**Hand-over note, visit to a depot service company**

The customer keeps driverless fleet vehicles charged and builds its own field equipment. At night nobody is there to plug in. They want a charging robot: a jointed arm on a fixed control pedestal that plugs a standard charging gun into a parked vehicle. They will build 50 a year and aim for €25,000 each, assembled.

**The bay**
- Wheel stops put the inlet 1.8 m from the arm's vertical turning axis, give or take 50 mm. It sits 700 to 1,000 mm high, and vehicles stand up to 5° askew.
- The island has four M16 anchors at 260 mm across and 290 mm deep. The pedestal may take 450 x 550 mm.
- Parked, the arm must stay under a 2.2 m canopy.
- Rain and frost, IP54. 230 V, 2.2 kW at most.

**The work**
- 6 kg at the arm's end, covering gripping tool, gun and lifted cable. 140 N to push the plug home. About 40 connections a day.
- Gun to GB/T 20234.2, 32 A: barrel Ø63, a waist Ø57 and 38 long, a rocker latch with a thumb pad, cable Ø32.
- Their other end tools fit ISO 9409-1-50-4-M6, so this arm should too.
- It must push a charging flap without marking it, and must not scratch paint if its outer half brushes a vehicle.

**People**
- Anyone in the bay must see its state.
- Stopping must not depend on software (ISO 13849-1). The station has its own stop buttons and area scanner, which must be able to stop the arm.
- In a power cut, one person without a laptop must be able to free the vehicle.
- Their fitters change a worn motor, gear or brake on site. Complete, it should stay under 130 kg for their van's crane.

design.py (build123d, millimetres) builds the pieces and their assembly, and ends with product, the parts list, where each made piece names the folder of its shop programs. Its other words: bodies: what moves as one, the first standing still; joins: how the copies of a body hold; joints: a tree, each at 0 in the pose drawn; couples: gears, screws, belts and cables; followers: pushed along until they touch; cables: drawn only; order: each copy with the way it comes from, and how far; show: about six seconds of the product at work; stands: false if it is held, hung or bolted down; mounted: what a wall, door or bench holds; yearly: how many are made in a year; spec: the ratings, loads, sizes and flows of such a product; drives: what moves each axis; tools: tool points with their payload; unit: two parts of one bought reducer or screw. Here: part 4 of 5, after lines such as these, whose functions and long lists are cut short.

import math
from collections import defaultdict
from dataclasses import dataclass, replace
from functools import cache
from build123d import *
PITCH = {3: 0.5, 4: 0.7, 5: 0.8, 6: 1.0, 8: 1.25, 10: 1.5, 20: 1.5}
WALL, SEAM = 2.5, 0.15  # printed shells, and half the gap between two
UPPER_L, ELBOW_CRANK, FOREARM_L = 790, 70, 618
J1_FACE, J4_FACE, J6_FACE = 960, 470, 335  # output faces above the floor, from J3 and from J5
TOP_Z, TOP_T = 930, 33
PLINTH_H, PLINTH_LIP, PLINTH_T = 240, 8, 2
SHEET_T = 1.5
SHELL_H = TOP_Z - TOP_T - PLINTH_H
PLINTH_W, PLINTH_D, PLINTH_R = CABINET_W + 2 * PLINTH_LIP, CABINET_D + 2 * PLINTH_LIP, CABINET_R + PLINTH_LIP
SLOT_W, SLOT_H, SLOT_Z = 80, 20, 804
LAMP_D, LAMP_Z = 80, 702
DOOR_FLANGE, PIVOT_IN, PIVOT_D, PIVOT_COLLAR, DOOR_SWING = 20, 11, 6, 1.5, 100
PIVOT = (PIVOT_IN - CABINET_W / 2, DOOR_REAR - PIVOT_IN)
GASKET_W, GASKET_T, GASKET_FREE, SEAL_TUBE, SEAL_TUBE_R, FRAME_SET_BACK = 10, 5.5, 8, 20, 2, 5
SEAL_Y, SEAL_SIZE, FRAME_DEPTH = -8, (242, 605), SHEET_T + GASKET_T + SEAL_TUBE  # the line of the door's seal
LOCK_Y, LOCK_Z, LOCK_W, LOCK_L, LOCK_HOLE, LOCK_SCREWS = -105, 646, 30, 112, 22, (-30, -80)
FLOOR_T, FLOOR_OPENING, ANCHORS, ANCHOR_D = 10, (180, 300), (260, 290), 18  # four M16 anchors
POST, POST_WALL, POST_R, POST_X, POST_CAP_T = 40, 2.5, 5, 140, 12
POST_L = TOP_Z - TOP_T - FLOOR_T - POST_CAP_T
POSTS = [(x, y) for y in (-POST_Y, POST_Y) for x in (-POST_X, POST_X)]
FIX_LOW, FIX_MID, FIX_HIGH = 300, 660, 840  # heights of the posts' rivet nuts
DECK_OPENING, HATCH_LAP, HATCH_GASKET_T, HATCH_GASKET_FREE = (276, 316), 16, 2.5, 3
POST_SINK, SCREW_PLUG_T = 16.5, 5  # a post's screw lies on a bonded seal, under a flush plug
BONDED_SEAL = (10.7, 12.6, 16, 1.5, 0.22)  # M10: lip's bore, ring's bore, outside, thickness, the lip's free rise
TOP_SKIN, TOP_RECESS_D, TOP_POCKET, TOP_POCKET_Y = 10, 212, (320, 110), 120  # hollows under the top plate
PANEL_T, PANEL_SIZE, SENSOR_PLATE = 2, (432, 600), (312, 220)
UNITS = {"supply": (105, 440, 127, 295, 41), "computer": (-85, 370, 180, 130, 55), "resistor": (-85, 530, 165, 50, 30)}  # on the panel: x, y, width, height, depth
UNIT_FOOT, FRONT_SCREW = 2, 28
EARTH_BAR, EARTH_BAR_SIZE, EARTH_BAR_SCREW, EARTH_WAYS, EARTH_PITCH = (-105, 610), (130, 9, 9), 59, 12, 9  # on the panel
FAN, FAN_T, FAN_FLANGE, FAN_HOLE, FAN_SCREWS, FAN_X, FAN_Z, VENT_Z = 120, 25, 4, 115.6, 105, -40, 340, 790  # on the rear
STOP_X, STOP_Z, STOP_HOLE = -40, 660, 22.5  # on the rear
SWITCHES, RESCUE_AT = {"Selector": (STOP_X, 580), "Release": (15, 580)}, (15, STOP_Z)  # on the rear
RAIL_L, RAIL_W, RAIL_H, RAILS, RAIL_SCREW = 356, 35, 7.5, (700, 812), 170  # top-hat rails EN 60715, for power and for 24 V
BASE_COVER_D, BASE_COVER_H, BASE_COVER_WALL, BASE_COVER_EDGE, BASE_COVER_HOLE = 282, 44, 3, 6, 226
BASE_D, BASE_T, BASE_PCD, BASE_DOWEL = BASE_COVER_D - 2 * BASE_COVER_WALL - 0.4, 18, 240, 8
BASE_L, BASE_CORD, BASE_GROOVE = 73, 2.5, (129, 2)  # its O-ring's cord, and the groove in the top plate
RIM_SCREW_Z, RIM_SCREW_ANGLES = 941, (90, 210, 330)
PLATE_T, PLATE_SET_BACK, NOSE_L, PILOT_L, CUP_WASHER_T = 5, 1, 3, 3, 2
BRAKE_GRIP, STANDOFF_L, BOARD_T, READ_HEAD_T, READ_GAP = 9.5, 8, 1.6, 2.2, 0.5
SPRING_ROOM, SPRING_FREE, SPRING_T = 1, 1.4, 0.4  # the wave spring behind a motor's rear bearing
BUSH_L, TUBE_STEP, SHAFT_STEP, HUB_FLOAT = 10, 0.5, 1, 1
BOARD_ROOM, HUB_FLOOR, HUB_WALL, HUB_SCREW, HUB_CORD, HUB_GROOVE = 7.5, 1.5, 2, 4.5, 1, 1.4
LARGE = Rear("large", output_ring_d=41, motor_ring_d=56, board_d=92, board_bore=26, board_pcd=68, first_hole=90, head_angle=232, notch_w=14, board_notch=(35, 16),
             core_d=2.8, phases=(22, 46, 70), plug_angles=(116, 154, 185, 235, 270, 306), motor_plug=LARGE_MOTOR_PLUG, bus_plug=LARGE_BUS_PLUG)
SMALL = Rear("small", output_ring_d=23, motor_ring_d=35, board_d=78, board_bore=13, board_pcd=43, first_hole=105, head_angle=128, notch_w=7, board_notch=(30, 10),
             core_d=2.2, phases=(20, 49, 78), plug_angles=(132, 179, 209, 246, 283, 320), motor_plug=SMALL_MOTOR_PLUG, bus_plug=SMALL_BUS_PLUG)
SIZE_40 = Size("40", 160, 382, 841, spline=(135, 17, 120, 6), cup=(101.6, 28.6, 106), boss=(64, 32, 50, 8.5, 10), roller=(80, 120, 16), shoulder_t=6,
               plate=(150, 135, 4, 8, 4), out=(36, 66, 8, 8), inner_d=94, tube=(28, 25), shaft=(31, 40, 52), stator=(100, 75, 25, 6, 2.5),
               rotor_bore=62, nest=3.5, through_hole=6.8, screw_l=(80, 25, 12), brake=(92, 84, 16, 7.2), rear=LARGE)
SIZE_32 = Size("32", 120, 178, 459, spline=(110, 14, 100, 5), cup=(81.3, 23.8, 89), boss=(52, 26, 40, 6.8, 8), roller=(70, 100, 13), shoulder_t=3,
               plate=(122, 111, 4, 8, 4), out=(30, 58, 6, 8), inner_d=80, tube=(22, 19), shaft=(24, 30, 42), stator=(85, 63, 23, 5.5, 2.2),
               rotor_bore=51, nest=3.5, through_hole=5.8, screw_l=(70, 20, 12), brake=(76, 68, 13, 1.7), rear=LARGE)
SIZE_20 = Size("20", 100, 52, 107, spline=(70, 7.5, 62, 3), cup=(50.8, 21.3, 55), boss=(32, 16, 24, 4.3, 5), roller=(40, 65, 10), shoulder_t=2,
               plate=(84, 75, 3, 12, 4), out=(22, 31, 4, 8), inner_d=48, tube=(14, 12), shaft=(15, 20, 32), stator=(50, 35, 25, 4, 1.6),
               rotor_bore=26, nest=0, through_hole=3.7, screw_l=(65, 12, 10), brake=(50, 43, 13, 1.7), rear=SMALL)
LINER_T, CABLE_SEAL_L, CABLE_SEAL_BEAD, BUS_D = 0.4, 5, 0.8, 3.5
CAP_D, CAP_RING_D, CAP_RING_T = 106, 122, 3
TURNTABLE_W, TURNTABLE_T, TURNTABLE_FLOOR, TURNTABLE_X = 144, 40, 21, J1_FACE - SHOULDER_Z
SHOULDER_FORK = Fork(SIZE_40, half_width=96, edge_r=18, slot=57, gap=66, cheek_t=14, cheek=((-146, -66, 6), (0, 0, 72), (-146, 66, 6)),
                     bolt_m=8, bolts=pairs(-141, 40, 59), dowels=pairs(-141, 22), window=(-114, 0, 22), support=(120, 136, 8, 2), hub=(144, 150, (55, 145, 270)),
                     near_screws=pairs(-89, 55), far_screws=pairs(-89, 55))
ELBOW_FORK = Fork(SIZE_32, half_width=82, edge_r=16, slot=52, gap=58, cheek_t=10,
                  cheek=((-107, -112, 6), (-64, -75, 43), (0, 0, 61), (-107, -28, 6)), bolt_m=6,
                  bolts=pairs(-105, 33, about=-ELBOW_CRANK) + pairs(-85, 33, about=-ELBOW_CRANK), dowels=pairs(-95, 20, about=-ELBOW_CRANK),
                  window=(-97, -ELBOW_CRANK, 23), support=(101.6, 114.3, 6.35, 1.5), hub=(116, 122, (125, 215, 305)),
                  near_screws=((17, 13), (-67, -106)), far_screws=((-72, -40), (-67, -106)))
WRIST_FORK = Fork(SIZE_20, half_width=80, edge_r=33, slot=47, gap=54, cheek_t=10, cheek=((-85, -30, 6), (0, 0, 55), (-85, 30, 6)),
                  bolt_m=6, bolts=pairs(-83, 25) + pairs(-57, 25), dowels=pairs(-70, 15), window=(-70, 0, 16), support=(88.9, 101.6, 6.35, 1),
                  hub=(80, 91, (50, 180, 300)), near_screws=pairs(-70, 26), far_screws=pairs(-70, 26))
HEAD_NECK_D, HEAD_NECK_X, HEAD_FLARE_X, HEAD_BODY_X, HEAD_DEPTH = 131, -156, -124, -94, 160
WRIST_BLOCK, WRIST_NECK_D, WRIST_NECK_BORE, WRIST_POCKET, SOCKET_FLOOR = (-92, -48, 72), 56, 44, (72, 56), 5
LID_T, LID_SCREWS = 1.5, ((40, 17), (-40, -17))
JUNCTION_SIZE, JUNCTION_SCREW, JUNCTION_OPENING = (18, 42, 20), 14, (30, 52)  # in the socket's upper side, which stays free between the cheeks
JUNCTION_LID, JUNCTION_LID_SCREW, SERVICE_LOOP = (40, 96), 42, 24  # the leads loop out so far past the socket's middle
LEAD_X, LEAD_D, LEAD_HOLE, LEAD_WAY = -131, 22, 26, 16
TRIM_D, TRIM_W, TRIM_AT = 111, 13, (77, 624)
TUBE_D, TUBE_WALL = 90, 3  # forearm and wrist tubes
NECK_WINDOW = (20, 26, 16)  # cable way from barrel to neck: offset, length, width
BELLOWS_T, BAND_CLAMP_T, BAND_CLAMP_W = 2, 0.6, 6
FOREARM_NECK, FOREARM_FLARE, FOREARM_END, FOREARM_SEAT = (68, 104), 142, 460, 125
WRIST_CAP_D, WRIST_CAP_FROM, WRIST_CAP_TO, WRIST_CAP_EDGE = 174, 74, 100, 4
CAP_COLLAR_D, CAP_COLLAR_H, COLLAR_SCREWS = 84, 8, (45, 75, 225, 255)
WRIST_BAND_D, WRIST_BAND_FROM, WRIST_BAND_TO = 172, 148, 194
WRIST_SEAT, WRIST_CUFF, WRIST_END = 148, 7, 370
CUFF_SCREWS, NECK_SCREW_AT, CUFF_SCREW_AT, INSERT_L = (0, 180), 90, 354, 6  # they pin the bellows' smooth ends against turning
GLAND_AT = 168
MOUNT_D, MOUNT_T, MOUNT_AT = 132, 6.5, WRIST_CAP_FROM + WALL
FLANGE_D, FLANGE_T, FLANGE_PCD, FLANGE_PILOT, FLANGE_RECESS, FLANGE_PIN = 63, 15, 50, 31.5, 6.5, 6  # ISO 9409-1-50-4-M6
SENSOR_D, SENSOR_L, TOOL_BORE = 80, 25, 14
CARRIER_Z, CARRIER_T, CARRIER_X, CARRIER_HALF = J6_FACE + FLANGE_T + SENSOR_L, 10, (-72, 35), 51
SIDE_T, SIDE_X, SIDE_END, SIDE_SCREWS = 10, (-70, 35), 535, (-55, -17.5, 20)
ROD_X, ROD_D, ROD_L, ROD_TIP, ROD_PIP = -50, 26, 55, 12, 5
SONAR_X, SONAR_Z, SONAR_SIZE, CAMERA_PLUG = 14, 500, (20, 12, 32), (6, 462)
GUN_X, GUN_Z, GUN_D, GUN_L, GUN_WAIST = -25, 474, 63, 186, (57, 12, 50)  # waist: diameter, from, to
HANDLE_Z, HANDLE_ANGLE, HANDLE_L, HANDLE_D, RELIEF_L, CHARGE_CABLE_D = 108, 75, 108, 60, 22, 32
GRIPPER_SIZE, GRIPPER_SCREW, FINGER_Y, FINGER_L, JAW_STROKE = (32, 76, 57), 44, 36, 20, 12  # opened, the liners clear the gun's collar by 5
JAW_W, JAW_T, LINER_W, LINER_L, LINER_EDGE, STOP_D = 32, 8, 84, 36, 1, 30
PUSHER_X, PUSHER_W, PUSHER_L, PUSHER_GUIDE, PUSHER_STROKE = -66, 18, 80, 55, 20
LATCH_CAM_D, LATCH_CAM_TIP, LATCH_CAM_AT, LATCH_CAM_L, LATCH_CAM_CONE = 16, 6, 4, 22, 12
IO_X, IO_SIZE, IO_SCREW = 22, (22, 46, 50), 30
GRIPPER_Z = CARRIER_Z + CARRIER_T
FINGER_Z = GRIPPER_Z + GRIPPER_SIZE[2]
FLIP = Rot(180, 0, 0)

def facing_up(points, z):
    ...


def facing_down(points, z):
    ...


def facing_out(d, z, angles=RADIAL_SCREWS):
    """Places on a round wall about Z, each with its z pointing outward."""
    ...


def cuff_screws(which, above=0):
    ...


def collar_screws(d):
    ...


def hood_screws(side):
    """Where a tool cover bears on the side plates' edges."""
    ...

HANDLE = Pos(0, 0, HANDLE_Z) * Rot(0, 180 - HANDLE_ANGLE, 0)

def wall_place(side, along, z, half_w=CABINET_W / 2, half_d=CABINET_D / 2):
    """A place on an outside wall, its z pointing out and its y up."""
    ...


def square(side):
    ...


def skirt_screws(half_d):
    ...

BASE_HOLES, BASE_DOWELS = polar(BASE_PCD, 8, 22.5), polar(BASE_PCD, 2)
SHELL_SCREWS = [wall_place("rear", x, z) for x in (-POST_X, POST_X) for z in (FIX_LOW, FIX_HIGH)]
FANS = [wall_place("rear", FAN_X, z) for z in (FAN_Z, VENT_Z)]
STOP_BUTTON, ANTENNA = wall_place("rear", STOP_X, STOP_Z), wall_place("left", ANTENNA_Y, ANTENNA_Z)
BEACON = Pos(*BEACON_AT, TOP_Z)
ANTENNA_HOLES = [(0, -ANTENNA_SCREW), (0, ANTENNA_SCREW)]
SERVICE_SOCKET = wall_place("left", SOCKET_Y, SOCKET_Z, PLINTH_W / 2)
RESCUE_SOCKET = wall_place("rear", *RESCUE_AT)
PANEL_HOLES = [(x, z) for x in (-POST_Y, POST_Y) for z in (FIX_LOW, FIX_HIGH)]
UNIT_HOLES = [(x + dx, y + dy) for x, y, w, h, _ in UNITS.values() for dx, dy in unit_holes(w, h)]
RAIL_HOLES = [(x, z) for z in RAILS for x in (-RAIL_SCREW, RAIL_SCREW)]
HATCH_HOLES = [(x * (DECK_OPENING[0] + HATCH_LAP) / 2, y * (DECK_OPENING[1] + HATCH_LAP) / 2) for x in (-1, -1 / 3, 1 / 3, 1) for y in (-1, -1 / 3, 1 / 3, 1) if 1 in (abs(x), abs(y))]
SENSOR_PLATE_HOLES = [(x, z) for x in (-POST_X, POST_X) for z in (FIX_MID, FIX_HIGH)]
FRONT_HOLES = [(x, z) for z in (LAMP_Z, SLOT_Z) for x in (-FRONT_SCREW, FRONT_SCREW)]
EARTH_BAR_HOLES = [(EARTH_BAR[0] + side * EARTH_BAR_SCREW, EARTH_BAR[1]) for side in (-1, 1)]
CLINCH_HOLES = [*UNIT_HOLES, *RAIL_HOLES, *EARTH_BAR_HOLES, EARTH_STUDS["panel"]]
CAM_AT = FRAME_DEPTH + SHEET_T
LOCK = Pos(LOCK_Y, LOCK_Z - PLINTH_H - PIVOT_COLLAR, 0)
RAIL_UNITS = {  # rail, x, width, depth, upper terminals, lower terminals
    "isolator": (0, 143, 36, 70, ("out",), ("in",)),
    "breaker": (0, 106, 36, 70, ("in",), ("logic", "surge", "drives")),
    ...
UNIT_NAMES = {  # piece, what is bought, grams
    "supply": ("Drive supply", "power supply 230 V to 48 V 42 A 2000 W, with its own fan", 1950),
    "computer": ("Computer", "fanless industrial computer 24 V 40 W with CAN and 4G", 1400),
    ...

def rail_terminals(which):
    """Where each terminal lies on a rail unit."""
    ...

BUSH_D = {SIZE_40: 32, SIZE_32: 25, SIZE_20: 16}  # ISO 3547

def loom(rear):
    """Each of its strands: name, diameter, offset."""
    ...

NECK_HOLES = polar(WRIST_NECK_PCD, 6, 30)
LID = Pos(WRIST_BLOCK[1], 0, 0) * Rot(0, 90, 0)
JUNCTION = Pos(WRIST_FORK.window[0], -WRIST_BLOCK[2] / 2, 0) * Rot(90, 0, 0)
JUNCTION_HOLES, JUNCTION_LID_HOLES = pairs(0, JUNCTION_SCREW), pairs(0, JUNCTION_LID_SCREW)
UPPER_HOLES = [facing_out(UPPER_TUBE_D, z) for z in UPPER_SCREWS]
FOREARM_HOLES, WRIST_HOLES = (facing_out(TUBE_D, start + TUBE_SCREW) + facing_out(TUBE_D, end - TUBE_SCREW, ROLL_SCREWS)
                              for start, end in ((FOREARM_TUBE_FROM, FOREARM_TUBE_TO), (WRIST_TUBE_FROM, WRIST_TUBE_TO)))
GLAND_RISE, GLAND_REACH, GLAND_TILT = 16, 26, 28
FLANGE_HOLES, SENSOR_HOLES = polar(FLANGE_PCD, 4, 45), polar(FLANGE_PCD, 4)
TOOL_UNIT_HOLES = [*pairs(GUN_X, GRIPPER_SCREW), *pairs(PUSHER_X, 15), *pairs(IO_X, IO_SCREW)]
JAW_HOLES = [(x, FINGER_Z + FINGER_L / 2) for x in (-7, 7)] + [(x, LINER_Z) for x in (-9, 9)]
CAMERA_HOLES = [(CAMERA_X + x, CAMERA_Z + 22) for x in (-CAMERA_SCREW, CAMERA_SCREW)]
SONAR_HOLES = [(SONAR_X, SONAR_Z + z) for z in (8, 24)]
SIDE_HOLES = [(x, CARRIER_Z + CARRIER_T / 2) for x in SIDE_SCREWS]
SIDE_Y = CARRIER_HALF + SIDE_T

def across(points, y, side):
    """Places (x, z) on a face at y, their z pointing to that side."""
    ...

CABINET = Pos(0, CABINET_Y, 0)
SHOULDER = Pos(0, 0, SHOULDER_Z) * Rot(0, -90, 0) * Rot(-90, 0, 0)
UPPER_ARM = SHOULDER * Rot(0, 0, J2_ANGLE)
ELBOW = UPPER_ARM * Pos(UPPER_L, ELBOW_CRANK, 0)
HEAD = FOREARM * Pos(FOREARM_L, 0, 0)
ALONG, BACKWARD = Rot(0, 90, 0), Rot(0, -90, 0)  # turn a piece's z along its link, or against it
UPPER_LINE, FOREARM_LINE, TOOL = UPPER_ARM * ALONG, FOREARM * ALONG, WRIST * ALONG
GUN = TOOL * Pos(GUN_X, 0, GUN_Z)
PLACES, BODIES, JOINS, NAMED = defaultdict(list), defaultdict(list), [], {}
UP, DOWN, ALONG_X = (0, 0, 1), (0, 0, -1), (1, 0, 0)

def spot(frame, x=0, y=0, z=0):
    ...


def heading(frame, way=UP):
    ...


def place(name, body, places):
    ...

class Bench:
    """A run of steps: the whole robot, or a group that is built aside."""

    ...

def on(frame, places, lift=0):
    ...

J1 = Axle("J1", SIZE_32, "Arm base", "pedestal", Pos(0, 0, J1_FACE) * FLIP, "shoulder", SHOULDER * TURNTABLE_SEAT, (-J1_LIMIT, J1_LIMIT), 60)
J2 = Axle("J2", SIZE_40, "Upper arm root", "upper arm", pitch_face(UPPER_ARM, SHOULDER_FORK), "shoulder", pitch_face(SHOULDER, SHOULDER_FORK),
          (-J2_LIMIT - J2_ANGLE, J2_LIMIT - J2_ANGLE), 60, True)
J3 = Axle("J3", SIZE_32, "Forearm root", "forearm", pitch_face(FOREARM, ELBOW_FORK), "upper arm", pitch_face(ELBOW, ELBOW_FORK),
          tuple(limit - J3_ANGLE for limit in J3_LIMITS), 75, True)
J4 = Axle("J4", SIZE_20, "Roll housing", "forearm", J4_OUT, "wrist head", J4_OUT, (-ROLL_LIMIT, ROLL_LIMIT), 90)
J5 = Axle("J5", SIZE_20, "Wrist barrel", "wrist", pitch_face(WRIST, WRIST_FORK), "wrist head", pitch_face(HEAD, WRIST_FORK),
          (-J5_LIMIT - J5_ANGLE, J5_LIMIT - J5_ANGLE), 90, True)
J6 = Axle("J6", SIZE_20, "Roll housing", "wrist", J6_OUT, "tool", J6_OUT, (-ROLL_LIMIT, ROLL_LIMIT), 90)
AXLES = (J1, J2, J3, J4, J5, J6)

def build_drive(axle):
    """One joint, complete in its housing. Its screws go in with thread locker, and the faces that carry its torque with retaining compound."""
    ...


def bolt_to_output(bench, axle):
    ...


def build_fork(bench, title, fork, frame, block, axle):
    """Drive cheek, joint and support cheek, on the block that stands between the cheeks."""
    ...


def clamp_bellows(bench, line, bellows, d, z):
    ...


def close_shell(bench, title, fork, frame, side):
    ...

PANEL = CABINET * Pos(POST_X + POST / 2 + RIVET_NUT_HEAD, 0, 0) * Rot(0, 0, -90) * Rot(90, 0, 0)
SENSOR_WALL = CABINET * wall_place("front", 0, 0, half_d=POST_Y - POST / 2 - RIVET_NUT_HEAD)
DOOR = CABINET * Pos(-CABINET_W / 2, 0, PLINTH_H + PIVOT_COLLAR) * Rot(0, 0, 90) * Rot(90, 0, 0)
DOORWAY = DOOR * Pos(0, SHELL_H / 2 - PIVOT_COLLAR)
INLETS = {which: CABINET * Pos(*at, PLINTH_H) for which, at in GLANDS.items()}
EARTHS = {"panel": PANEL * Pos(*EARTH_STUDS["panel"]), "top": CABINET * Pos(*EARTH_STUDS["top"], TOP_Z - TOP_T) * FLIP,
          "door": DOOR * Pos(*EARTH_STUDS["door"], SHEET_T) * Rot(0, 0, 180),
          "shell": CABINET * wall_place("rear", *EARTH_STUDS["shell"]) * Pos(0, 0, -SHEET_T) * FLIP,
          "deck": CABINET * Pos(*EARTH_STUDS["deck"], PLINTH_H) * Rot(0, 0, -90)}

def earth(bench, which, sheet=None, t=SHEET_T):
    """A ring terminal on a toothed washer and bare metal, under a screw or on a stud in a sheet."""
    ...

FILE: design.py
def build_pedestal(bench):
    floor = bench.fit("Floor plate", CABINET)
    posts = {}
    for (x, y), at in zip(POSTS, on(CABINET, facing_up(POSTS, FLOOR_T))):
        post = bench.fit("Post", at, join=(floor, "weld"))
        bench.fit("Post cap", at * Pos(0, 0, POST_L), join=(post, "weld"))
        faces = [(z, 90) for z in (FIX_LOW if y > 0 else FIX_MID, FIX_HIGH)] + [(z, 0) for z in (FIX_LOW, FIX_HIGH) if x > 0]
        posts[post] = [at * facing_out(POST, z - FLOOR_T, (angle,))[0] for z, angle in faces]

    plinth = Bench("pedestal", "plinth")
    skirt = plinth.fit("Plinth skirt", CABINET)
    deck = plinth.fit("Plinth deck", CABINET * Pos(0, 0, PLINTH_H - PLINTH_T), join=(skirt, "weld"))
    plinth.fit("Door pivot", CABINET * Pos(*PIVOT, PLINTH_H), travel=20, join=(deck, "weld"))
    earth(plinth, "deck", deck, PLINTH_T)
    for which, at in INLETS.items():
        plinth.fit("Mains gland" if which == "mains" else "Signal gland", at, travel=30)
        plinth.fit("Lock nut M20", at * Pos(0, 0, -PLINTH_T), way=DOWN, travel=250)
    plinth.fit("Clinch nut", *on(CABINET, facing_down(HATCH_HOLES, PLINTH_H - PLINTH_T)), travel=10, join=(deck, "press"))
    plinth.fit("Service socket", CABINET * SERVICE_SOCKET, travel=40)
    plinth.fit("Lock nut M24", CABINET * SERVICE_SOCKET * Pos(0, 0, -PLINTH_T), way=DOWN, travel=40)
    bench.mount(plinth, CABINET, UP, TOP_Z)
    bench.screws("Button", 5, 10, on(CABINET, skirt_screws(PLINTH_D / 2)))
    bench.fit("Hatch gasket", CABINET * Pos(0, 0, PLINTH_H), travel=TOP_Z, join=(deck, "glue"))
    bench.fit("Deck hatch", CABINET * Pos(0, 0, PLINTH_H + HATCH_GASKET_T), travel=TOP_Z)
    bench.screws("Button", 4, 10, on(CABINET, facing_up(HATCH_HOLES, PLINTH_H + HATCH_GASKET_T + SHEET_T)))
    for post, nuts in posts.items():
        bench.fit("Rivet nut", *nuts, travel=20, join=(post, "crimp"))

    front = Bench("pedestal", "sensor wall")
    front.fit("Sensor plate", SENSOR_WALL)
    front.fit("Status lamp", SENSOR_WALL * Pos(0, LAMP_Z))
    front.fit("Presence sensor", SENSOR_WALL * Pos(0, SLOT_Z))
    front.screws("Button", 4, 8, on(SENSOR_WALL, facing_down(FRONT_HOLES, -PANEL_T)))
    bench.mount(front, CABINET, UP, 300)
    bench.screws("Button", 5, 16, on(SENSOR_WALL, facing_down(SENSOR_PLATE_HOLES, -PANEL_T)))

    panel = Bench("pedestal", "electrical panel")
    sheet = panel.fit("Panel", PANEL)
    panel.fit("Clinch nut", *on(PANEL, facing_down(CLINCH_HOLES, -PANEL_T)), travel=10, join=(sheet, "press"))
    for which, (x, y, *_) in UNITS.items():
        panel.fit(UNIT_NAMES[which][0], PANEL * Pos(x, y))
    panel.screws("Button", 4, 8, on(PANEL, facing_up(UNIT_HOLES, UNIT_FOOT)))
    rails = [panel.fit("Mounting rail", PANEL * Pos(0, z)) for z in RAILS]
    panel.screws("Button", 4, 8, on(PANEL, facing_up(RAIL_HOLES, 1)))
    earth(panel, "panel")
    panel.fit("Earth bar", PANEL * Pos(*EARTH_BAR), travel=20)
    panel.screws("Cap", 4, 16, on(PANEL, facing_up(EARTH_BAR_HOLES, EARTH_BAR_SIZE[2])))
    for which, (rail, x, *_) in RAIL_UNITS.items():
        panel.fit(UNIT_NAMES[which][0], PANEL * Pos(x, RAILS[rail]), travel=40, join=(rails[rail], "snap"))
    bench.mount(panel, PANEL, DOWN, 150)
    bench.screws("Button", 5, 16, on(PANEL, facing_down(PANEL_HOLES, -PANEL_T)))

    case = Bench("pedestal", "cabinet")
    shell = case.fit("Cabinet shell", CABINET)  # shell and door frame are bedded in sealant on the deck and under the top plate; the bead is left out
    frame = case.fit("Door frame", DOORWAY * Pos(0, 0, CAM_AT) * FLIP, way=DOWN, travel=40, join=(shell, "weld"))
    for name, turn, across_by in (("Seal rail long", 0, SEAL_SIZE[0]), ("Seal rail short", 90, SEAL_SIZE[1])):
        rails = [Pos(SEAL_Y, 0, FRAME_DEPTH - SEAL_TUBE / 2) * Rot(0, 0, turn + a) * Pos(across_by / 2, 0) * Rot(90, 0, 0) for a in (0, 180)]
        case.fit(name, *on(DOORWAY, rails), way=(0, -1, 0), travel=40, join=(frame, "weld"))
    earth(case, "shell", shell)
    case.fit("Slot window", CABINET * wall_place("front", 0, SLOT_Z) * Pos(0, 0, -SHEET_T), way=DOWN, travel=30, join=(shell, "glue"))
    case.fit("Lamp lens", CABINET * wall_place("front", 0, LAMP_Z) * Pos(0, 0, -SHEET_T), way=DOWN, travel=30, join=(shell, "glue"))
    case.fit("Fan", *on(CABINET, FANS), way=DOWN, travel=40)
    case.fit("Fan louvre", *on(CABINET, FANS), travel=40)
    corners = [CABINET * fan * Pos(x, y) * Rot(0, 0, math.degrees(math.atan2(y, x))) for fan in FANS for x, y in square(FAN_SCREWS)]
    case.fit("Nylon insert nut", *(at * Pos(0, 0, -SHEET_T - FAN_FLANGE) * FLIP for at in corners), way=ALONG_X, travel=20)
    case.screws("Cap", 4, 16, on(Location(), corners, 2))
    case.fit("Stop button", CABINET * STOP_BUTTON, travel=40)
    case.fit("Stop contacts", CABINET * STOP_BUTTON, way=DOWN, travel=40)
    for name, at in SWITCHES.items():
        case.fit(f"{name} switch", CABINET * wall_place("rear", *at), travel=40)
        case.fit(f"{name} contacts", CABINET * wall_place("rear", *at), way=DOWN, travel=40)
    case.fit("Rescue socket", CABINET * RESCUE_SOCKET, travel=40)
    case.fit("Lock nut M24", CABINET * RESCUE_SOCKET * Pos(0, 0, -SHEET_T), way=DOWN, travel=40)
    case.fit("Antenna", CABINET * ANTENNA, travel=40)
    case.screws("Button", 4, 8, on(CABINET * ANTENNA, facing_down(ANTENNA_HOLES, -SHEET_T)))
    bench.mount(case, CABINET, UP, SHELL_H + 20)
    bench.screws("Button", 5, 16, on(CABINET, SHELL_SCREWS))

    door = Bench("door", "door")
    leaf = door.fit("Door", DOOR)
    earth(door, "door", leaf)
    door.fit("Door gasket", DOORWAY * Pos(SEAL_Y, 0, SHEET_T), travel=30, join=(leaf, "glue"))
    door.unit([("Lock body", "door"), ("Lock handle", "lock")], DOOR * LOCK, DOWN)
    door.screws("Button", 4, 6, on(DOOR * LOCK, facing_up([(0, y) for y in LOCK_SCREWS], SHEET_T)))
    bench.mount(door, CABINET, path=[[0, 0, 9], [-60, 0, 0]])
    bench.fit("Lock cam", DOOR * LOCK * Pos(0, 0, CAM_AT), travel=20, body="lock")
    bench.screws("Cap", 6, 12, [DOOR * LOCK * Pos(0, 0, CAM_AT + 4)], "lock")

    top = Bench("pedestal", "top")
    plate = top.fit("Top plate", CABINET * Pos(0, 0, TOP_Z - TOP_T))
    earth(top, "top")
    top.fit("Beacon", CABINET * BEACON, travel=40)
    top.fit("Lock nut M20", CABINET * BEACON * Pos(0, 0, -TOP_SKIN), way=DOWN, travel=40)
    top.fit(f"Dowel {BASE_DOWEL}x24", *facing_up(BASE_DOWELS, TOP_Z - 12), travel=30, join=(plate, "press"))
    bench.mount(top, CABINET, UP, 60)
    seats = on(CABINET, facing_up(POSTS, TOP_Z - POST_SINK))
    for at in seats:
        bench.unit([("Bonded seal ring", "pedestal"), ("Bonded seal lip", "pedestal")], at, travel=30)
    bench.screws("Cap", 10, 30, on(Location(), seats, BONDED_SEAL[3]))
    bench.fit("Screw plug", *on(CABINET, facing_up(POSTS, TOP_Z)), travel=20, join=(plate, "press"))
    bench.fit(f"Dowel {PIVOT_D}x40", CABINET * Pos(*PIVOT, TOP_Z) * FLIP, way=DOWN, travel=50, join=(plate, "glue"))


# ---------------------------------------------------------------- arm
WRIST_GLAND = TOOL * facing_out(WRIST_BAND_D, GLAND_AT, (0,))[0] * Rot(0, 0, GLAND_TILT)
LEAD_SEAT = HEAD * Pos(LEAD_X, HEAD_NECK_D / 2 + 1, 0) * Rot(-90, 0, 0)


def build_arm(bench):
    """Every screw goes in with thread locker."""
    bench.fit("Base O-ring", Pos(0, 0, TOP_Z - BASE_GROOVE[1] / 2), travel=20)
    bench.mount(build_drive(J1), Location(), UP, 200)
    bench.screws("Cap", 10, 35, facing_up(BASE_HOLES, TOP_Z + BASE_T))
    bench.fit("Base cover", Pos(0, 0, TOP_Z))
    bench.screws("Countersunk", 4, 10, facing_out(BASE_COVER_D, RIM_SCREW_Z, RIM_SCREW_ANGLES))
    turntable = bench.fit("Turntable", SHOULDER, way=ALONG_X, body="shoulder")
    bolt_to_output(bench, J1)
    bench.fit("Cable seal 32", SHOULDER * Pos(TURNTABLE_X + TURNTABLE_FLOOR + 1, 0, 0) * ALONG, travel=40, body="shoulder", join=(turntable, "press"))
    build_fork(bench, "Shoulder", SHOULDER_FORK, SHOULDER, turntable, J2)

    tube = bench.fit("Upper arm tube", UPPER_LINE, join=(NAMED["J2", "housing"], "glue"))
    bench.screws("Countersunk", 5, 10, on(UPPER_LINE, UPPER_HOLES[0]))
    for z in TRIM_AT:
        bench.fit("Trim ring", UPPER_LINE * Pos(0, 0, z), travel=UPPER_L - z, join=(tube, "press"))
    socket = bench.fit("Elbow socket", UPPER_ARM * Pos(UPPER_L, 0, 0), way=ALONG_X, join=(tube, "glue"))
    bench.screws("Countersunk", 5, 10, on(UPPER_LINE, UPPER_HOLES[1]))
    build_fork(bench, "Elbow", ELBOW_FORK, ELBOW, socket, J3)

    bench.fit("Forearm tube", FOREARM_LINE, join=(NAMED["J3", "housing"], "glue"))
    bench.mount(build_drive(J4), FOREARM_LINE)
    bench.screws("Countersunk", 4, 10, on(FOREARM_LINE, FOREARM_HOLES))
    bellows = bench.fit("Forearm bellows", FOREARM_LINE, travel=J4_FACE)
    bench.fit("Forearm cuff ring", FOREARM_LINE, travel=50, join=(NAMED["J4", "housing"], "glue"))
    clamp_bellows(bench, FOREARM_LINE, bellows, TUBE_D + 2 * BELLOWS_T, FOREARM_NECK[0] + 3)
    clamp_bellows(bench, FOREARM_LINE, bellows, FOREARM_SEAT + 2 * BELLOWS_T, FOREARM_END - BAND_CLAMP_W - 1)
    bench.screws("Button", 4, 10, on(FOREARM_LINE, cuff_screws("forearm", BELLOWS_T)))

    bench.body = "wrist head"
    socket = bench.fit("Wrist socket", HEAD, way=ALONG_X)
    bolt_to_output(bench, J4)
    stub = bench.fit("Lead stub", LEAD_SEAT, travel=20, join=(socket, "glue"))
    bench.fit("Lead holder", LEAD_SEAT, travel=30, join=(stub, "press"))
    bench.fit("Socket lid", HEAD * LID, travel=50)  # bedded in flange sealant
    bench.screws("Cap", 3, 8, on(HEAD * LID, facing_up(LID_SCREWS, LID_T)))
    build_fork(bench, "Wrist", WRIST_FORK, HEAD, socket, J5)

    mount = Bench("wrist", "wrist mount")
    plate = mount.fit("Mount plate", TOOL * Pos(0, 0, MOUNT_AT))
    mount.fit("Wrist cap", TOOL, way=DOWN, travel=60, join=(plate, "glue"))
    bench.mount(mount, TOOL, UP, 60)
    bench.screws("Cap", 5, 14, on(TOOL, facing_up(NECK_HOLES, MOUNT_AT + MOUNT_T)))
    bench.screws("Button", 3, 16, on(TOOL, collar_screws(CAP_COLLAR_D)))
    tube = bench.fit("Wrist tube", TOOL, join=(plate, "glue"))
    bench.fit("Cable seal 20", WRIST_GLAND * Pos(0, 0, (TUBE_D - WRIST_BAND_D) / 2 + 0.6) * Rot(0, 0, -90), travel=20, join=(tube, "press"))
    bench.mount(build_drive(J6), TOOL)
    bench.screws("Countersunk", 4, 10, on(TOOL, WRIST_HOLES))
    short = bench.fit("Short bellows", TOOL, travel=J6_FACE)
    collar = Bench("wrist", "band")
    band = collar.fit("Wrist band", TOOL)
    collar.fit("Band skin", TOOL, travel=60, join=(band, "glue"))
    collar.fit("Elbow gland", WRIST_GLAND, travel=40)
    collar.fit("Lock nut M20", WRIST_GLAND * Pos(0, 0, -10), way=DOWN, travel=40)
    bench.mount(collar, TOOL, UP, 220)
    JOINS.append([band, tube, "glue"])
    long = bench.fit("Long bellows", TOOL, travel=200)
    cuff = Bench("wrist", "cuff")
    ring = cuff.fit("Wrist cuff ring", TOOL, join=(NAMED["J6", "housing"], "glue"))
    cuff.fit("Threaded insert", *on(TOOL, cuff_screws("long", -0.1)), travel=20, join=(ring, "press"))
    bench.mount(cuff, TOOL, UP, 100)
    bench.screws("Button", 4, 8, on(TOOL, cuff_screws("long", BELLOWS_T)))
    for bellows, ends in ((short, (WRIST_CAP_TO, WRIST_BAND_FROM - WRIST_CUFF)), (long, (WRIST_BAND_TO, WRIST_END - WRIST_CUFF))):
        for z in ends:
            clamp_bellows(bench, TOOL, bellows, WRIST_SEAT + 2 * BELLOWS_T, z + 0.5)


# ---------------------------------------------------------------- tool and shells
GRIPPER, PUSHER, TOOL_IO = TOOL * Pos(GUN_X, 0, 0), TOOL * Pos(PUSHER_X, 0, 0), TOOL * Pos(IO_X, 0, 0)
JAWS = {"left jaw": GRIPPER, "right jaw": GRIPPER * Rot(0, 0, 180)}
FLAP_ROD = TOOL * Pos(ROD_X, SIDE_Y - SIDE_T / 2, SIDE_END)
GUN_TAIL = GUN * HANDLE * Pos(0, 0, HANDLE_L)


def build_tool(bench):
    bench.body = "tool"
    sensor = TOOL * Pos(0, 0, J6_FACE + FLANGE_T)
    flange = bench.fit("Tool flange", J6.out, way=DOWN)
    bolt_to_output(bench, J6)
    bench.fit("Tool cable seal", sensor * Pos(0, 0, -FLANGE_RECESS), travel=20, join=(flange, "press"))
    bench.fit(f"Dowel {FLANGE_PIN}x16", sensor * Pos(-FLANGE_PCD / 2, 0, -8), travel=40, join=(flange, "press"))
    bench.fit("Force sensor", sensor)
    bench.screws("Cap", 6, 20, on(sensor, facing_up(FLANGE_HOLES, SENSOR_L - 14)))
    bench.fit("Tool carrier", TOOL)
    bench.screws("Cap", 6, 12, on(TOOL, facing_up(SENSOR_HOLES, GRIPPER_Z - 6.2)))
    bench.put(place("Gripper body", "tool", [GRIPPER]) + [place("Gripper finger", jaw, [at])[0] for jaw, at in JAWS.items()], TOOL)
    bench.unit([("Pusher body", "tool"), ("Pusher rod", "latch pusher")], PUSHER, travel=150)
    bench.fit("Latch cam", PUSHER * Pos(0, 0, GUN_Z + LATCH_CAM_AT), travel=30, body="latch pusher")
    bench.fit("Tool module", TOOL_IO)
    bench.screws("Cap", 4, 10, on(TOOL, facing_up(TOOL_UNIT_HOLES, GRIPPER_Z + 3)))
    bench.fit("Rear stop", GRIPPER * Pos(0, 0, FINGER_Z))
    bench.screws("Cap", 6, 20, [GRIPPER * Pos(0, 0, FINGER_Z + 11)])
    for body, at in JAWS.items():
        jaw = Bench(body, body)
        jaw.fit("Jaw", at)
        jaw.fit("Jaw liner", at, way=(0, -1, 0), travel=30)
        jaw.screws("Cap", 4, 12, on(at, across(JAW_HOLES[2:], FINGER_Y + JAW_T - 4, 1)))
        bench.mount(jaw, at, (0, 1, 0), 60)
        bench.screws("Cap", 4, 10, on(at, across(JAW_HOLES[:2], FINGER_Y + JAW_T - 4, 1)), body)
    left = Bench("tool", "camera side")
    left.fit("Side plate left", TOOL)
    left.fit("Ultrasonic sensor", TOOL, way=(0, -1, 0), travel=30)
    left.screws("Cap", 4, 10, on(TOOL, across(SONAR_HOLES, SIDE_Y - 5, 1)))
    left.fit("Camera", TOOL, way=(0, 1, 0), travel=30)
    left.screws("Cap", 4, 10, on(TOOL, across(CAMERA_HOLES, CARRIER_HALF + 5, -1)))
    rod = left.fit("Flap rod", FLAP_ROD)
    left.screws("Cap", 6, 20, [FLAP_ROD * Pos(0, 0, 10)])
    left.fit("Rod sleeve", FLAP_ROD, travel=70, join=(rod, "glue"))
    left.fit("Rod tip", FLAP_ROD * Pos(0, 0, ROD_L), travel=30, join=(rod, "press"))
    bench.mount(left, TOOL, (0, 1, 0), 60)
    bench.fit("Side plate right", TOOL, way=(0, -1, 0), travel=60)
    for side in (1, -1):
        bench.screws("Cap", 4, 16, on(TOOL, across(SIDE_HOLES, side * (SIDE_Y - 5), side)))
    for side, name in ((1, "Tool cover front"), (-1, "Tool cover rear")):
        bench.fit(name, TOOL, way=(side, 0, 0), travel=150)
        bench.screws("Cap", 3, 8, on(TOOL, hood_screws(side), WALL))


def hand_over_gun(bench):
    """The gun goes in between the opened jaws."""
    gun = (place("Gun body", "tool", [GUN]) + place("Gun nose", "tool", [GUN * Pos(0, 0, GUN_L)]) + place("Gun relief", "tool", [GUN_TAIL])
           + place("Gun button", "gun button", [GUN]))
    opened = {copy: [JAW_STROKE * v for v in heading(at, (0, 1, 0))] for body, at in JAWS.items() for copy in BODIES[body]}
    bench.steps.append({"put": gun, "from": heading(TOOL), "travel": 140, "aside": opened})


def build_shells(bench):
    bench.body = "shoulder"
    for side, turn in ((-1, FLIP), (1, Location())):
        shell = close_shell(bench, "Shoulder", SHOULDER_FORK, SHOULDER, side)
        ledge = SHOULDER * turn * Pos(0, 0, SHOULDER_FORK.half_width - CAP_RING_T)
        seal = bench.fit("Cap seal", ledge, travel=20, join=(shell, "glue"))
        bench.fit("Shoulder cap", ledge, travel=20, join=(seal, "press"))
    bench.body = "upper arm"
    for side in (-1, 1):
        close_shell(bench, "Elbow", ELBOW_FORK, ELBOW, side)
    bench.body = "wrist head"
    at, junction = HEAD * JUNCTION, Bench("wrist head", "junction")  # the leads of J4, J5 and J6 now hang out of its opening
    junction.fit("Junction lid", at)  # bedded in flange sealant
    junction.fit("Wrist junction", at, way=DOWN, travel=20)
    junction.screws("Cap", 3, 6, on(at, facing_up(JUNCTION_HOLES, LID_T)))
    bench.mount(junction, at, UP, 50)
    bench.screws("Cap", 3, 8, on(at, facing_up(JUNCTION_LID_HOLES, LID_T)))
    for side in (-1, 1):
        close_shell(bench, "Wrist", WRIST_FORK, HEAD, side)


ROBOT = Bench("pedestal")
for build in (build_pedestal, build_arm, build_tool, build_shells, hand_over_gun):
    build(ROBOT)

# ================================================================ harness but for the looped lead and the charging cable
HEAVY_D, WIRE_D, PHASE_D, TAIL_D, SIGNAL_D, MAINS_D, BEND = 5, 3, 2.2, 1.6, 6, 9.5, 3.1  # bend radius in diameters
STRANDS = {"plus": ("power", -2.5, "red rubber"), "minus": ("power", 2.5, "black rubber"), "bus": ("bus", 0, "grey rubber")}  # socket, offset in it, colour
OVER_BOARD = 5.3  # leads cross a board at this height
WIRING_Z = 112  # wires cross the panel at this height
DOOR_WIRE_SAG = (-30, 60, 440)  # the door's earth wire hangs down to here while the door is shut


def via(body, frame, *points):
    return [(body, (frame * Pos(*point)).position) for point in points]


def cable(d, through, finish="black rubber"):
    return {"d": d, "finish": finish, "through": [[body, [round(v, 2) for v in at], [round(v, 4) for v in way.normalized()]] for body, at, way in through]}


def route(d, corners, finish="black rubber"):
    """A cable in straight runs from corner to corner, rounded at each."""
    radius = BEND * d
    runs = [(end - start).normalized() for (_, start), (_, end) in zip(corners, corners[1:])]
    through = [(*corners[0], runs[0])]
    for (body, at), before, after in zip(corners[1:], runs, runs[1:]):
        half = math.radians(before.get_angle(after)) / 2
        cut = radius * math.tan(half)
        if half > 0.3:
            crown = at + (after - before).normalized() * radius * (1 / math.cos(half) - 1)
            through += [(body, at - before * cut, before), (body, crown, before + after), (body, at + after * cut, after)]
        else:
            through.append((body, at, before + after))
    return cable(d, [*through, (*corners[-1], runs[-1])], finish)


def hanging(d, points, leaves, arrives):
    """A free cable through points."""
    middle = [(body, at, (after - at).normalized() + (at - before).normalized()) for (_, before), (body, at), (_, after) in zip(points, points[1:], points[2:])]
    return cable(d, [(*points[0], Vector(leaves)), *middle, (*points[-1], Vector(arrives))])


def on_board(axle, *points):
    """Points with their height over the board's top."""
    return via(axle.case_body, axle.board * Pos(0, 0, BOARD_T), *points)


def off_plug(axle, socket, d, to_r, side=0, rise=0):
    """From a plug's tail toward the board's middle, as far as the radius to_r."""
    rear = axle.size.rear
    plug = rear.sockets[socket][0]
    height = max(plug.height / 2, d / 2 + 0.2)
    return via(axle.case_body, axle.board * rear.socket_frame(socket), (-plug.tail, side, height), (to_r - rear.board_d / 2, side, rise or height))


def from_plug(axle, way, strand, d):
    """From the socket that takes the loom in or out to the mouth of the central tube."""
    socket, side, _ = STRANDS[strand]
    return off_plug(axle, f"{socket} {way}", d, 2.5 if side else -1.5, side, 0 if side else OVER_BOARD)


def onto_plug(axle, strand, d):
    """To the inlet from the open room behind the board."""
    socket, side, _ = STRANDS[strand]
    tail, corner = off_plug(axle, f"{socket} in", d, 5 if side else 14, side)
    return [(corner[0], corner[1] + Vector(heading(axle.board)) * 22), corner, tail]


def across_fork(axle, fork, frame, strand, d, side):
    """From a fork's block out through the drive cheek, under the shell and in through the joint to its board."""
    x, y, _ = fork.window
    level = -fork.gap - NOSE_L - 0.5 - CABLE_SEAL_L - BEND * BUS_D
    return via(axle.out_body, frame, (x, y + side, level), (0, side, level), (0, side, 15 - fork.gap)) + from_plug(axle, "in", strand, d)[::-1]


def into_link(axle, fork, strand, d, side):
    """From a pitch joint's outlet over the board, down its notch, along the motor housing's groove and out through the neck."""
    size, (socket, offset, _) = axle.size, STRANDS[strand]
    notch, groove, level = size.rear.board_d / 2 - 2, size.stator[0] / 2 + 5, fork.gap + NECK_WINDOW[0] - 2
    beside = max(notch, size.brake[0] / 2 + 6)
    return (off_plug(axle, f"{socket} out", d, 14, offset, OVER_BOARD) + on_board(axle, (20, side, OVER_BOARD), (beside, side, OVER_BOARD))
            + via(axle.case_body, axle.case, (beside, side, size.z_brake + 5), (groove, side, size.z_shield - 2), (groove, side, level), (150, side, level), (260, side, fork.gap)))


def drive_leads(axle):
    """The motor's three cores, as one flat lead, and the brake's pair come up through the board's notch to their plugs."""
    size, body = axle.size, axle.case_body
    rim, notch, clear = size.brake[0] / 2, size.rear.board_notch[0] + 6, size.rear.board_d / 2 - 26
    beside, tail = max(rim + 1.6, notch - 3), size.rear.board_d / 2 - size.rear.motor_plug.tail
    phases = (via(body, axle.gear, (rim + 0.2, 1, size.z_shield - 1), (rim + 1.6, 1, size.z_brake), (beside, 1, size.z_encoder))
              + on_board(axle, (max(notch, beside - 3), 1, OVER_BOARD)) + off_plug(axle, "motor", PHASE_D, tail - 5, rise=OVER_BOARD - 2)[::-1])
    outlet = [(min(rim, notch) - 2, -3, size.z_encoder)] if size.rear is LARGE else [(rim, -3, size.z_brake + 4), (beside, -3, size.z_brake + 4)]
    coil = via(body, axle.gear, *outlet) + on_board(axle, (notch, -3, OVER_BOARD)) + off_plug(axle, "brake", TAIL_D, clear, rise=OVER_BOARD - 1)[::-1]
    return [route(PHASE_D, phases, "orange rubber"), route(TAIL_D, coil, "blue rubber")]


def arm_cables():
    """The loom has no jacket: its fine-stranded FEP cores lie loose through each joint and wind round each other as it turns, which takes up 0.5 of length.
    A cable seal holds them on the output's side, and tie and latch on the board. Past J4 each lead has a plug at its board and ferrules
    at its other end, which is threaded through bores, seals and conduit to the tool module, or to the wrist junction, which goes in last."""
    cables = []
    for strand, d, side in loom(LARGE):
        shoulder, elbow = (fork.window[:2] for fork in (SHOULDER_FORK, ELBOW_FORK))
        runs = [from_plug(J1, "out", strand, d) + via("shoulder", SHOULDER, (TURNTABLE_X - 10, side, 0), (shoulder[0], side, 0)) + across_fork(J2, SHOULDER_FORK, SHOULDER, strand, d, side),
                into_link(J2, SHOULDER_FORK, strand, d, side) + via("upper arm", ELBOW, (elbow[0], elbow[1] + side, 0)) + across_fork(J3, ELBOW_FORK, ELBOW, strand, d, side),
                into_link(J3, ELBOW_FORK, strand, d, side) + onto_plug(J4, strand, d)]
        cables += [route(d, run, STRANDS[strand][2]) for run in runs]
    x, face, floor = WRIST_FORK.window[0], JUNCTION_SIZE[2] - WRIST_BLOCK[2] / 2, WRIST_BLOCK[0] + 7

    def off_junction(z):
        """A service loop in the socket's pocket, back to the mouth of its neck."""
        return via("wrist head", HEAD, (x + 7, face, z), (x + 7, SERVICE_LOOP, z), (floor, SERVICE_LOOP, z), (floor, 0, z))

    for strand, d, side in loom(SMALL):
        colour = STRANDS[strand][2]
        to_j5 = via("wrist head", HEAD, (x + side, face, -7), (x + side, SERVICE_LOOP, -7), (x + side, SERVICE_LOOP, -30), (x, side, -30), (x, side, -WRIST_FORK.gap))
        head = route(d, off_junction(3 + side) + via("wrist head", HEAD, (LEAD_X, 9, side)) + via("wrist head", LEAD_SEAT, (0, -side, 12)), colour)
        wrist = route(d, via("wrist", WRIST_GLAND, (side, GLAND_REACH, GLAND_RISE), (side, 0, GLAND_RISE), (side, 0, -WRIST_BAND_D / 2)) + onto_plug(J6, strand, d)[1:])
        cables += [route(d, from_plug(J4, "out", strand, d) + via("wrist head", HEAD, (LEAD_X - 20, side, 0), (LEAD_X + 5, side, 0)) + off_junction(14 + side)[::-1], colour),
                   route(d, to_j5 + across_fork(J5, WRIST_FORK, HEAD, strand, d, side), colour),
                   head | {"through": head["through"] + looped_lead()["through"][1:-1] + wrist["through"]}]
    to_tool = via("tool", TOOL, (0, 0, J6_FACE + 10), (-3, 0, CARRIER_Z), (-3, 0, GRIPPER_Z + 25), (IO_X - IO_SIZE[0] / 2, 0, GRIPPER_Z + 25))
    return [*cables, route(BUS_D, from_plug(J6, "out", "bus", BUS_D) + to_tool, STRANDS["bus"][2]), *(lead for axle in AXLES for lead in drive_leads(axle))]


def tool_cables():
    face, under, gripper = IO_X - IO_SIZE[0] / 2, GRIPPER_Z + IO_SIZE[2], GRIPPER_SIZE[0] / 2
    sonar_y, level = CARRIER_HALF - SONAR_SIZE[1] / 2, GRIPPER_Z + 35
    runs = [((face, 14, level), (GUN_X + gripper, 14, level)),
            ((GUN_X - gripper, 0, level), (PUSHER_X + PUSHER_W / 2, 0, level)),
            ((face, 3, GRIPPER_Z + 14), (0.5, 3, GRIPPER_Z + 14), (3.5, 3.5, CARRIER_Z - 5)),
            ((IO_X + 5, 15, under), (IO_X + 5, 15, under + 15), (SONAR_X, sonar_y, SONAR_Z - 15), (SONAR_X, sonar_y, SONAR_Z)),
            ((IO_X - 5, 0, under), (IO_X - 5, 0, CAMERA_PLUG[1]), (CAMERA_PLUG[0], CARRIER_HALF - 15, CAMERA_PLUG[1]), (CAMERA_PLUG[0], SIDE_Y, CAMERA_PLUG[1]))]
    return [route(WIRE_D, via("tool", TOOL, *points)) for points in runs]


PANEL_TERMINALS = {"supply": {"in": (2, 1), "out": (-2, 1), "return": (0, 1), "zero": (-1, 1), "earth": (3, 1)}, "resistor": {"in": (2, 1)},
                   "computer": {"antenna": (-3, 1), "can": (0, 1), "in": (1.5, 1), "status": (3, 1), "service": (-2, -1), "lamp": (0, -1), "sensor": (2, -1), "beacon": (3, -1)}}

CIRCUITS = (  # wire, colour, and its links from unit and terminal to unit and terminal
    (WIRE_D, "brown rubber", (("isolator", "out", "breaker", "in"), ("breaker", "surge", "surge", "in"), ("breaker", "drives", "supply", "in"), ("breaker", "logic", "logic", "in"))),
    (HEAVY_D, "red rubber", (("supply", "out", "contactor 1", "in"), ("contactor 1", "out", "contactor 2", "in"), ("contactor 2", "chopper", "resistor", "in"),
                             ("contactor 2", "out", "fuse", "in"))),
    (HEAVY_D, "black rubber", (("supply", "zero", "terminals", "zero"),)),
    (WIRE_D, "black rubber", (("pulse", "zero", "battery", "zero"),)),
    (WIRE_D, "blue rubber", (("logic", "out", "terminals", "in"), ("terminals", "charge", "battery", "in"), ("pulse", "out", "terminals", "key"), ("terminals", "heater", "heater", "in"),
                             ("terminals", "computer", "computer", "in"), ("terminals", "safety", "safety", "in"), ("computer", "can", "terminals", "can"))),
    (WIRE_D, "yellow rubber", (("safety", "coil 1", "contactor 1", "coil"), ("safety", "coil 2", "contactor 2", "coil"), ("safety", "mirror 1", "contactor 1", "mirror"),
                               ("contactor 1", "chain", "contactor 2", "chain"), ("contactor 2", "mirror", "safety", "mirror 2"), ("safety", "arm", "terminals", "safe"),
                               ("safety", "status", "computer", "status"))))


def terminal(which, name):
    """A terminal of a unit on a rail or on the panel, and the point above it where its wire turns."""
    if which in RAIL_UNITS:
        (rail, middle, _, depth, *_), (x, y) = RAIL_UNITS[which], rail_terminals(which)[name]
        at = (middle + x, RAILS[rail] + y, depth - 18)
    else:
        (middle, height, width, tall, depth), (x, y) = UNITS[which], PANEL_TERMINALS[which][name]
        at = (middle + x * width / 8, height + y * (tall / 2 - 6), depth)
    return via("pedestal", PANEL, at, (*at[:2], WIRING_Z))


def cabinet_cables():
    def to(which, name):
        return terminal(which, name)[::-1]

    def inside(frame, *points):
        return via("pedestal", frame, *points)

    def from_floor(which):
        return inside(INLETS[which], (-20, -75, -PLINTH_H), (-20, -75, 60 - PLINTH_H), (0, 0, -70), (0, 0, 30), (0, 0, 80))

    def from_switch(at, y=0):
        return inside(CABINET * wall_place("rear", *at), (0, y, -SHEET_T - 42), (0, y, -80))

    cables = [route(d, terminal(*link[:2]) + to(*link[2:]), colour) for d, colour, links in CIRCUITS for link in links]
    cables.append(route(MAINS_D, from_floor("mains") + inside(PANEL, (-120, 420, WIRING_Z + 10)) + to("isolator", "in")))
    slack = {"door": [DOOR_WIRE_SAG], "deck": [(0, 150, PLINTH_H + 45)]}
    earths = [via("door" if which == "door" else "pedestal", at, (0, 16, 3), (0, 32, 3), (0, 32, 30 if which == "deck" else 60)) + inside(CABINET, *slack.get(which, ()))
              for which, at in EARTHS.items()]
    earths += [inside(INLETS["mains"], (0, 0, 22), (0, 0, 60)), *(terminal(which, "earth") for which in ("supply", "logic", "terminals"))]
    for k, (d, wire) in enumerate([(HEAVY_D, terminal("surge", "earth")), *((WIRE_D, wire) for wire in earths)]):
        way = PANEL * Pos(*EARTH_BAR) * Pos(EARTH_PITCH * ((EARTH_WAYS - 1) / 2 - k), 0)
        cables.append(route(d, wire + inside(way, (0, 0, WIRING_Z), (0, 0, EARTH_BAR_SIZE[2] / 2)), "green rubber"))
    for strand, d, side in loom(LARGE):
        source = {"plus": ("fuse", "out"), "minus": ("supply", "return"), "bus": ("terminals", "arm")}[strand]
        cables.append(route(d, terminal(*source) + on_board(J1, (0, side, 70)) + onto_plug(J1, strand, d), STRANDS[strand][2]))
    for k, fan in enumerate(FANS, 1):
        cables.append(route(WIRE_D, inside(CABINET * fan, (-FAN / 2, 0, -14), (-FAN / 2 - 25, 0, -14), (-FAN / 2 - 25, 0, -45)) + to("terminals", f"fan {k}")))
    cables += [route(WIRE_D, from_switch((STOP_X, STOP_Z)) + to("safety", "stop"), "yellow rubber"),
               route(SIGNAL_D, from_floor("guard") + inside(PANEL, (-185, 600, WIRING_Z + 10)) + to("safety", "guard"), "yellow rubber"),
               route(WIRE_D, inside(INLETS["guard"], (0, 0, 22), (0, 0, 70)) + inside(PANEL, (-178, 600, WIRING_Z + 10)) + to("safety", "reset"), "yellow rubber"),
               route(WIRE_D, from_switch(SWITCHES["Release"], 12) + to("safety", "key"), "yellow rubber"),
               route(WIRE_D, from_switch(SWITCHES["Release"]) + to("battery", "out"), "blue rubber"),
               route(WIRE_D, from_switch(SWITCHES["Release"], -12) + to("pulse", "in"), "blue rubber"),
               route(WIRE_D, from_switch(SWITCHES["Selector"]) + to("terminals", "selector"), "blue rubber"),
               route(WIRE_D, inside(CABINET * RESCUE_SOCKET, (0, 0, -20), (0, 0, -80)) + to("battery", "outside"), "blue rubber"),
               route(WIRE_D, inside(CABINET * ANTENNA, (0, 0, 0), (0, 0, -90), (0, -300, -150)) + to("computer", "antenna")),
               route(SIGNAL_D, inside(CABINET * SERVICE_SOCKET, (0, 0, -20), (4, 0, -50), (4, 0, -95)) + inside(INLETS["service"], (0, 0, -50), (0, 0, 50)) + to("computer", "service"))]
    cables.append(route(WIRE_D, inside(CABINET * BEACON, (0, 0, -16), (0, 0, -550)) + to("computer", "beacon")))
    for z, name in ((LAMP_Z, "lamp"), (SLOT_Z, "sensor")):
        cables.append(route(WIRE_D, inside(SENSOR_WALL, (0, z, 0), (0, z, -25), (0, 600, -60)) + to("computer", name)))
    return cables


# The looped lead is 490 long and bows out beside the head
# With J5 turned fully away it needs 432 at its least radius of 66.
LOOP = ((119, -14, 1550), (82, -75, 1501), (63, -130, 1434), (92, -156, 1396), (147, -161, 1384), (246, -106, 1418))
CHARGE_DROP = ((320, -230, 930), (370, -220, 750))
CHARGE_LIE = ((420, -170, 570), (455, -100, 417), (460, -20, 289), (430, 80, 163), (345, 150, 30), (282, 215, 16), (215, 330, 16), (-174, 420, 16), (-358, 322, 16), (-700, 300, 16))


def looped_lead():
    world, outlet = Location(), WRIST_GLAND * Pos(0, GLAND_REACH, GLAND_RISE)
    loop = via("wrist head", LEAD_SEAT, (0, 0, 12)) + via("wrist head", world, *LOOP[:1]) + via("wrist", world, *LOOP[1:]) + via("wrist", outlet, (0, 0, 0))
    return hanging(LEAD_D, loop, heading(LEAD_SEAT), heading(outlet, (0, -1, 0)))


def charging_cable():
    points = via("tool", GUN_TAIL, (0, 0, RELIEF_L)) + via("tool", Location(), *CHARGE_DROP) + via("pedestal", Location(), *CHARGE_LIE)
    return hanging(CHARGE_CABLE_D, points, heading(GUN_TAIL), (-1, 0, 0))


# ================================================================ what each piece is
WHITE, BLACK = "#f1efe8 paint", "#232122 paint"
ALU, STRONG_ALU, CAST_ALU, SHEET, NYLON = "aluminium 6061-T6", "aluminium 7075-T6", "aluminium A356", "steel DC01", "PA12"
PIECES = {}


def made(material, finish, *names):
    for name in names:
        PIECES[name] = {"folder": name.lower().replace(" ", "_"), "material": material, "finish": finish}


def bought(name, sold_as, finish, grams=None, threads=(), **more):
    PIECES[name] = {"bought": sold_as, "finish": finish, **({"grams": grams} if grams else {}), **({"threads": list(threads)} if threads else {}), **more}


def tapped(places, m, depth, male=False, pitch=None):
    return [{"male": male, "d": m, "pitch": pitch or PITCH[m], "from": spot(at), "to": spot(at, z=-depth)} for at in places]


made("mild steel S235", BLACK, "Floor plate", "Post", "Post cap")
made("stainless steel 304", "stainless steel", "Door pivot")
made(SHEET, BLACK, "Plinth skirt", "Plinth deck")
made(SHEET, WHITE, "Cabinet shell", "Door", "Door frame")
made("mild steel S235", WHITE, "Seal rail long", "Seal rail short")
made("galvanised steel DX51D", "zinc steel", "Panel", "Sensor plate", "Deck hatch")
made("foam", "black foam", "Door gasket")
made("acrylic", "black plastic", "Slot window")
made("acrylic", "#c4c2ea plastic", "Lamp lens")
made(ALU, BLACK, "Top plate", "Side plate left", "Side plate right", "Flap rod", "Tool carrier", "Jaw", "Tie plate", "Turntable")
made(ALU, WHITE, "Upper arm tube")
made(ALU, "aluminium", "Arm base", "Roll housing", "Forearm tube", "Wrist tube", "Mount plate", "Tool flange", "Elbow socket", "Wrist socket", "Lead stub",
     "Support hub 40", "Support hub 32", "Support hub 20", *(f"{fork} {side} cheek" for fork in ("Shoulder", "Elbow", "Wrist") for side in ("drive", "support")))
made(STRONG_ALU, "aluminium", "Base flange", "Base clamp ring")
made("aluminium 5052-H32", BLACK, "Socket lid", "Junction lid")
made(CAST_ALU, WHITE, "Upper arm root", "Forearm root")
made(CAST_ALU, BLACK, "Wrist barrel")
made(NYLON, WHITE, "Base cover", "Shoulder shell front", "Shoulder shell rear", "Shoulder cap", "Elbow shell front", "Elbow shell rear")
made(NYLON, "#3a3331 paint", "Wrist shell front", "Wrist shell rear")
made(NYLON, BLACK, "Wrist cap", "Wrist band", "Forearm cuff ring", "Wrist cuff ring", "Tool cover front", "Tool cover rear")
made("rubber EPDM", "#3a3331 rubber", "Forearm bellows")
made("rubber EPDM", "black rubber", "Short bellows", "Long bellows", "Trim ring", "Rod tip", "Hatch gasket", "Band skin", "Rod sleeve")
made("rubber EPDM", "#7a7468 rubber", "Cap seal")
made("acetal (POM)", "black plastic", "Jaw liner", "Rear stop", "Latch cam")
made("FR4", "green", "Drive board large", "Drive board small")
PIECES["Upper arm tube"]["inside"] = "aluminium"

# The 100 and 50 motors are stock frames with a longer stack, and their figures are scaled by its length
DRIVE_DATA = {  # motor N m, A, brake N m; grams of spline, cup, wave generator, stack, one end winding, rotor, brake, bearing
    SIZE_40: (4, 18, 5, (850, 340, 510, 424, 125, 285, 540, 590)),
    SIZE_32: (2.4, 10.5, 3, (445, 178, 267, 291, 85, 191, 290, 350)),
    SIZE_20: (0.75, 5, 0.8, (130, 56, 84, 124, 22, 80, 130, 150))}
for size, (torque, amps, holds, (spline, cup, wave, stack, winding, magnets, brake, rollers)) in DRIVE_DATA.items():
    n, rear = size.name, size.rear
    made(STRONG_ALU, "aluminium", f"Output flange {n}", f"Outer plate {n}")
    made("stainless steel 303", "stainless steel", f"Inner plate {n}")
    made("stainless steel 304", "stainless steel", f"Cup washer {n}", f"Central tube {n}")
    made("alloy steel 42CrMo4", "steel", f"Motor shaft {n}")
    made(ALU, "aluminium", f"Motor housing {n}", f"End shield {n}")
    gear = f"strain wave reducer, high-torque cup set {n}, {size.ratio} to 1, {size.rated} N m"
    motor = f"frameless torque motor {size.stator[0]} x {size.stator[2]}, 48 V {amps} A, {torque} N m"
    disc_brake = f"thin spring-applied brake {holds} N m, 24 V, {size.brake[0]} x {size.brake[2]}"
    roller = "crossed roller bearing {} x {} x {}".format(*size.roller)
    for name, sold_as, finish, grams in (("Circular spline", gear, "steel", spline), ("Flexspline", gear, "steel", cup), ("Wave generator", gear, "steel", wave),
                                         ("Stator", motor, "blackened steel", stack), ("End winding", motor, "copper", winding), ("Rotor", motor, "steel", magnets),
                                         ("Brake disc", disc_brake, "steel", brake // 6)):
        bought(f"{name} {n}", sold_as, finish, grams)
    bought(f"Brake body {n}", disc_brake, "zinc steel", brake - brake // 6, tapped(facing_up(rear.board_holes, size.z_encoder), 3, 6.5))
    for ring in ("inner", "outer"):
        bought(f"Roller bearing {n} {ring}", roller, "steel", rollers // 2)
    bought(f"Lip seal {n}", f"shaft seal {size.inner_d} x {size.seal_d} x 3, NBR", "black rubber", material="rubber NBR")
    bought(f"V-ring {n}", f"V-ring seal, type A, for a shaft of {size.tube[0]}, NBR", "black rubber", material="rubber NBR")
    bought(f"Cable liner {n}", f"flared PTFE cable bush, {size.tube[1]} x {LINER_T} wall", "white plastic", material="PTFE")
    bought(f"Motor encoder ring {n}", f"magnetic pole ring {rear.motor_ring_d}, bore {size.hub_d - SHAFT_STEP} H6", "blackened steel", material="steel")
    bought(f"Output encoder ring {n}", f"absolute magnetic pole ring {rear.output_ring_d}, bore {size.tube[0] - TUBE_STEP} H6", "blackened steel", material="steel")
    bought(f"Tube bush {n}", f"wrapped plain bush ISO 3547, PTFE lined, {size.tube[0]} x {BUSH_D[size]} x {BUSH_L}", "bronze", material="phosphor bronze")
    bought(f"Wave spring {n}", f"wave washer for a ball bearing of {size.shaft[2]}, {SPRING_T} thick", "blackened steel", material="spring steel", flexible=True)
    bought(f"Cable seal {n}", f"slit grommet for three leads, hole {size.tube[1] + 4}", "black rubber", material="rubber EPDM")
PIECES["Base liner"] = dict(PIECES["Cable liner 32"])
FORKS = (SHOULDER_FORK, ELBOW_FORK, WRIST_FORK)
PIECES.update({f"Hub O-ring {fork.size.name}": {"bought": f"ORING {fork.hub[0]}x{HUB_CORD}"} for fork in FORKS})
BASE_RING = BASE_GROOVE[0] - 2 * BASE_CORD
PIECES.update({"Base O-ring": {"bought": f"ORING {BASE_RING:g}x{BASE_CORD}"}, "Threaded insert": {"bought": f"INSERT M4x{INSERT_L}"}})
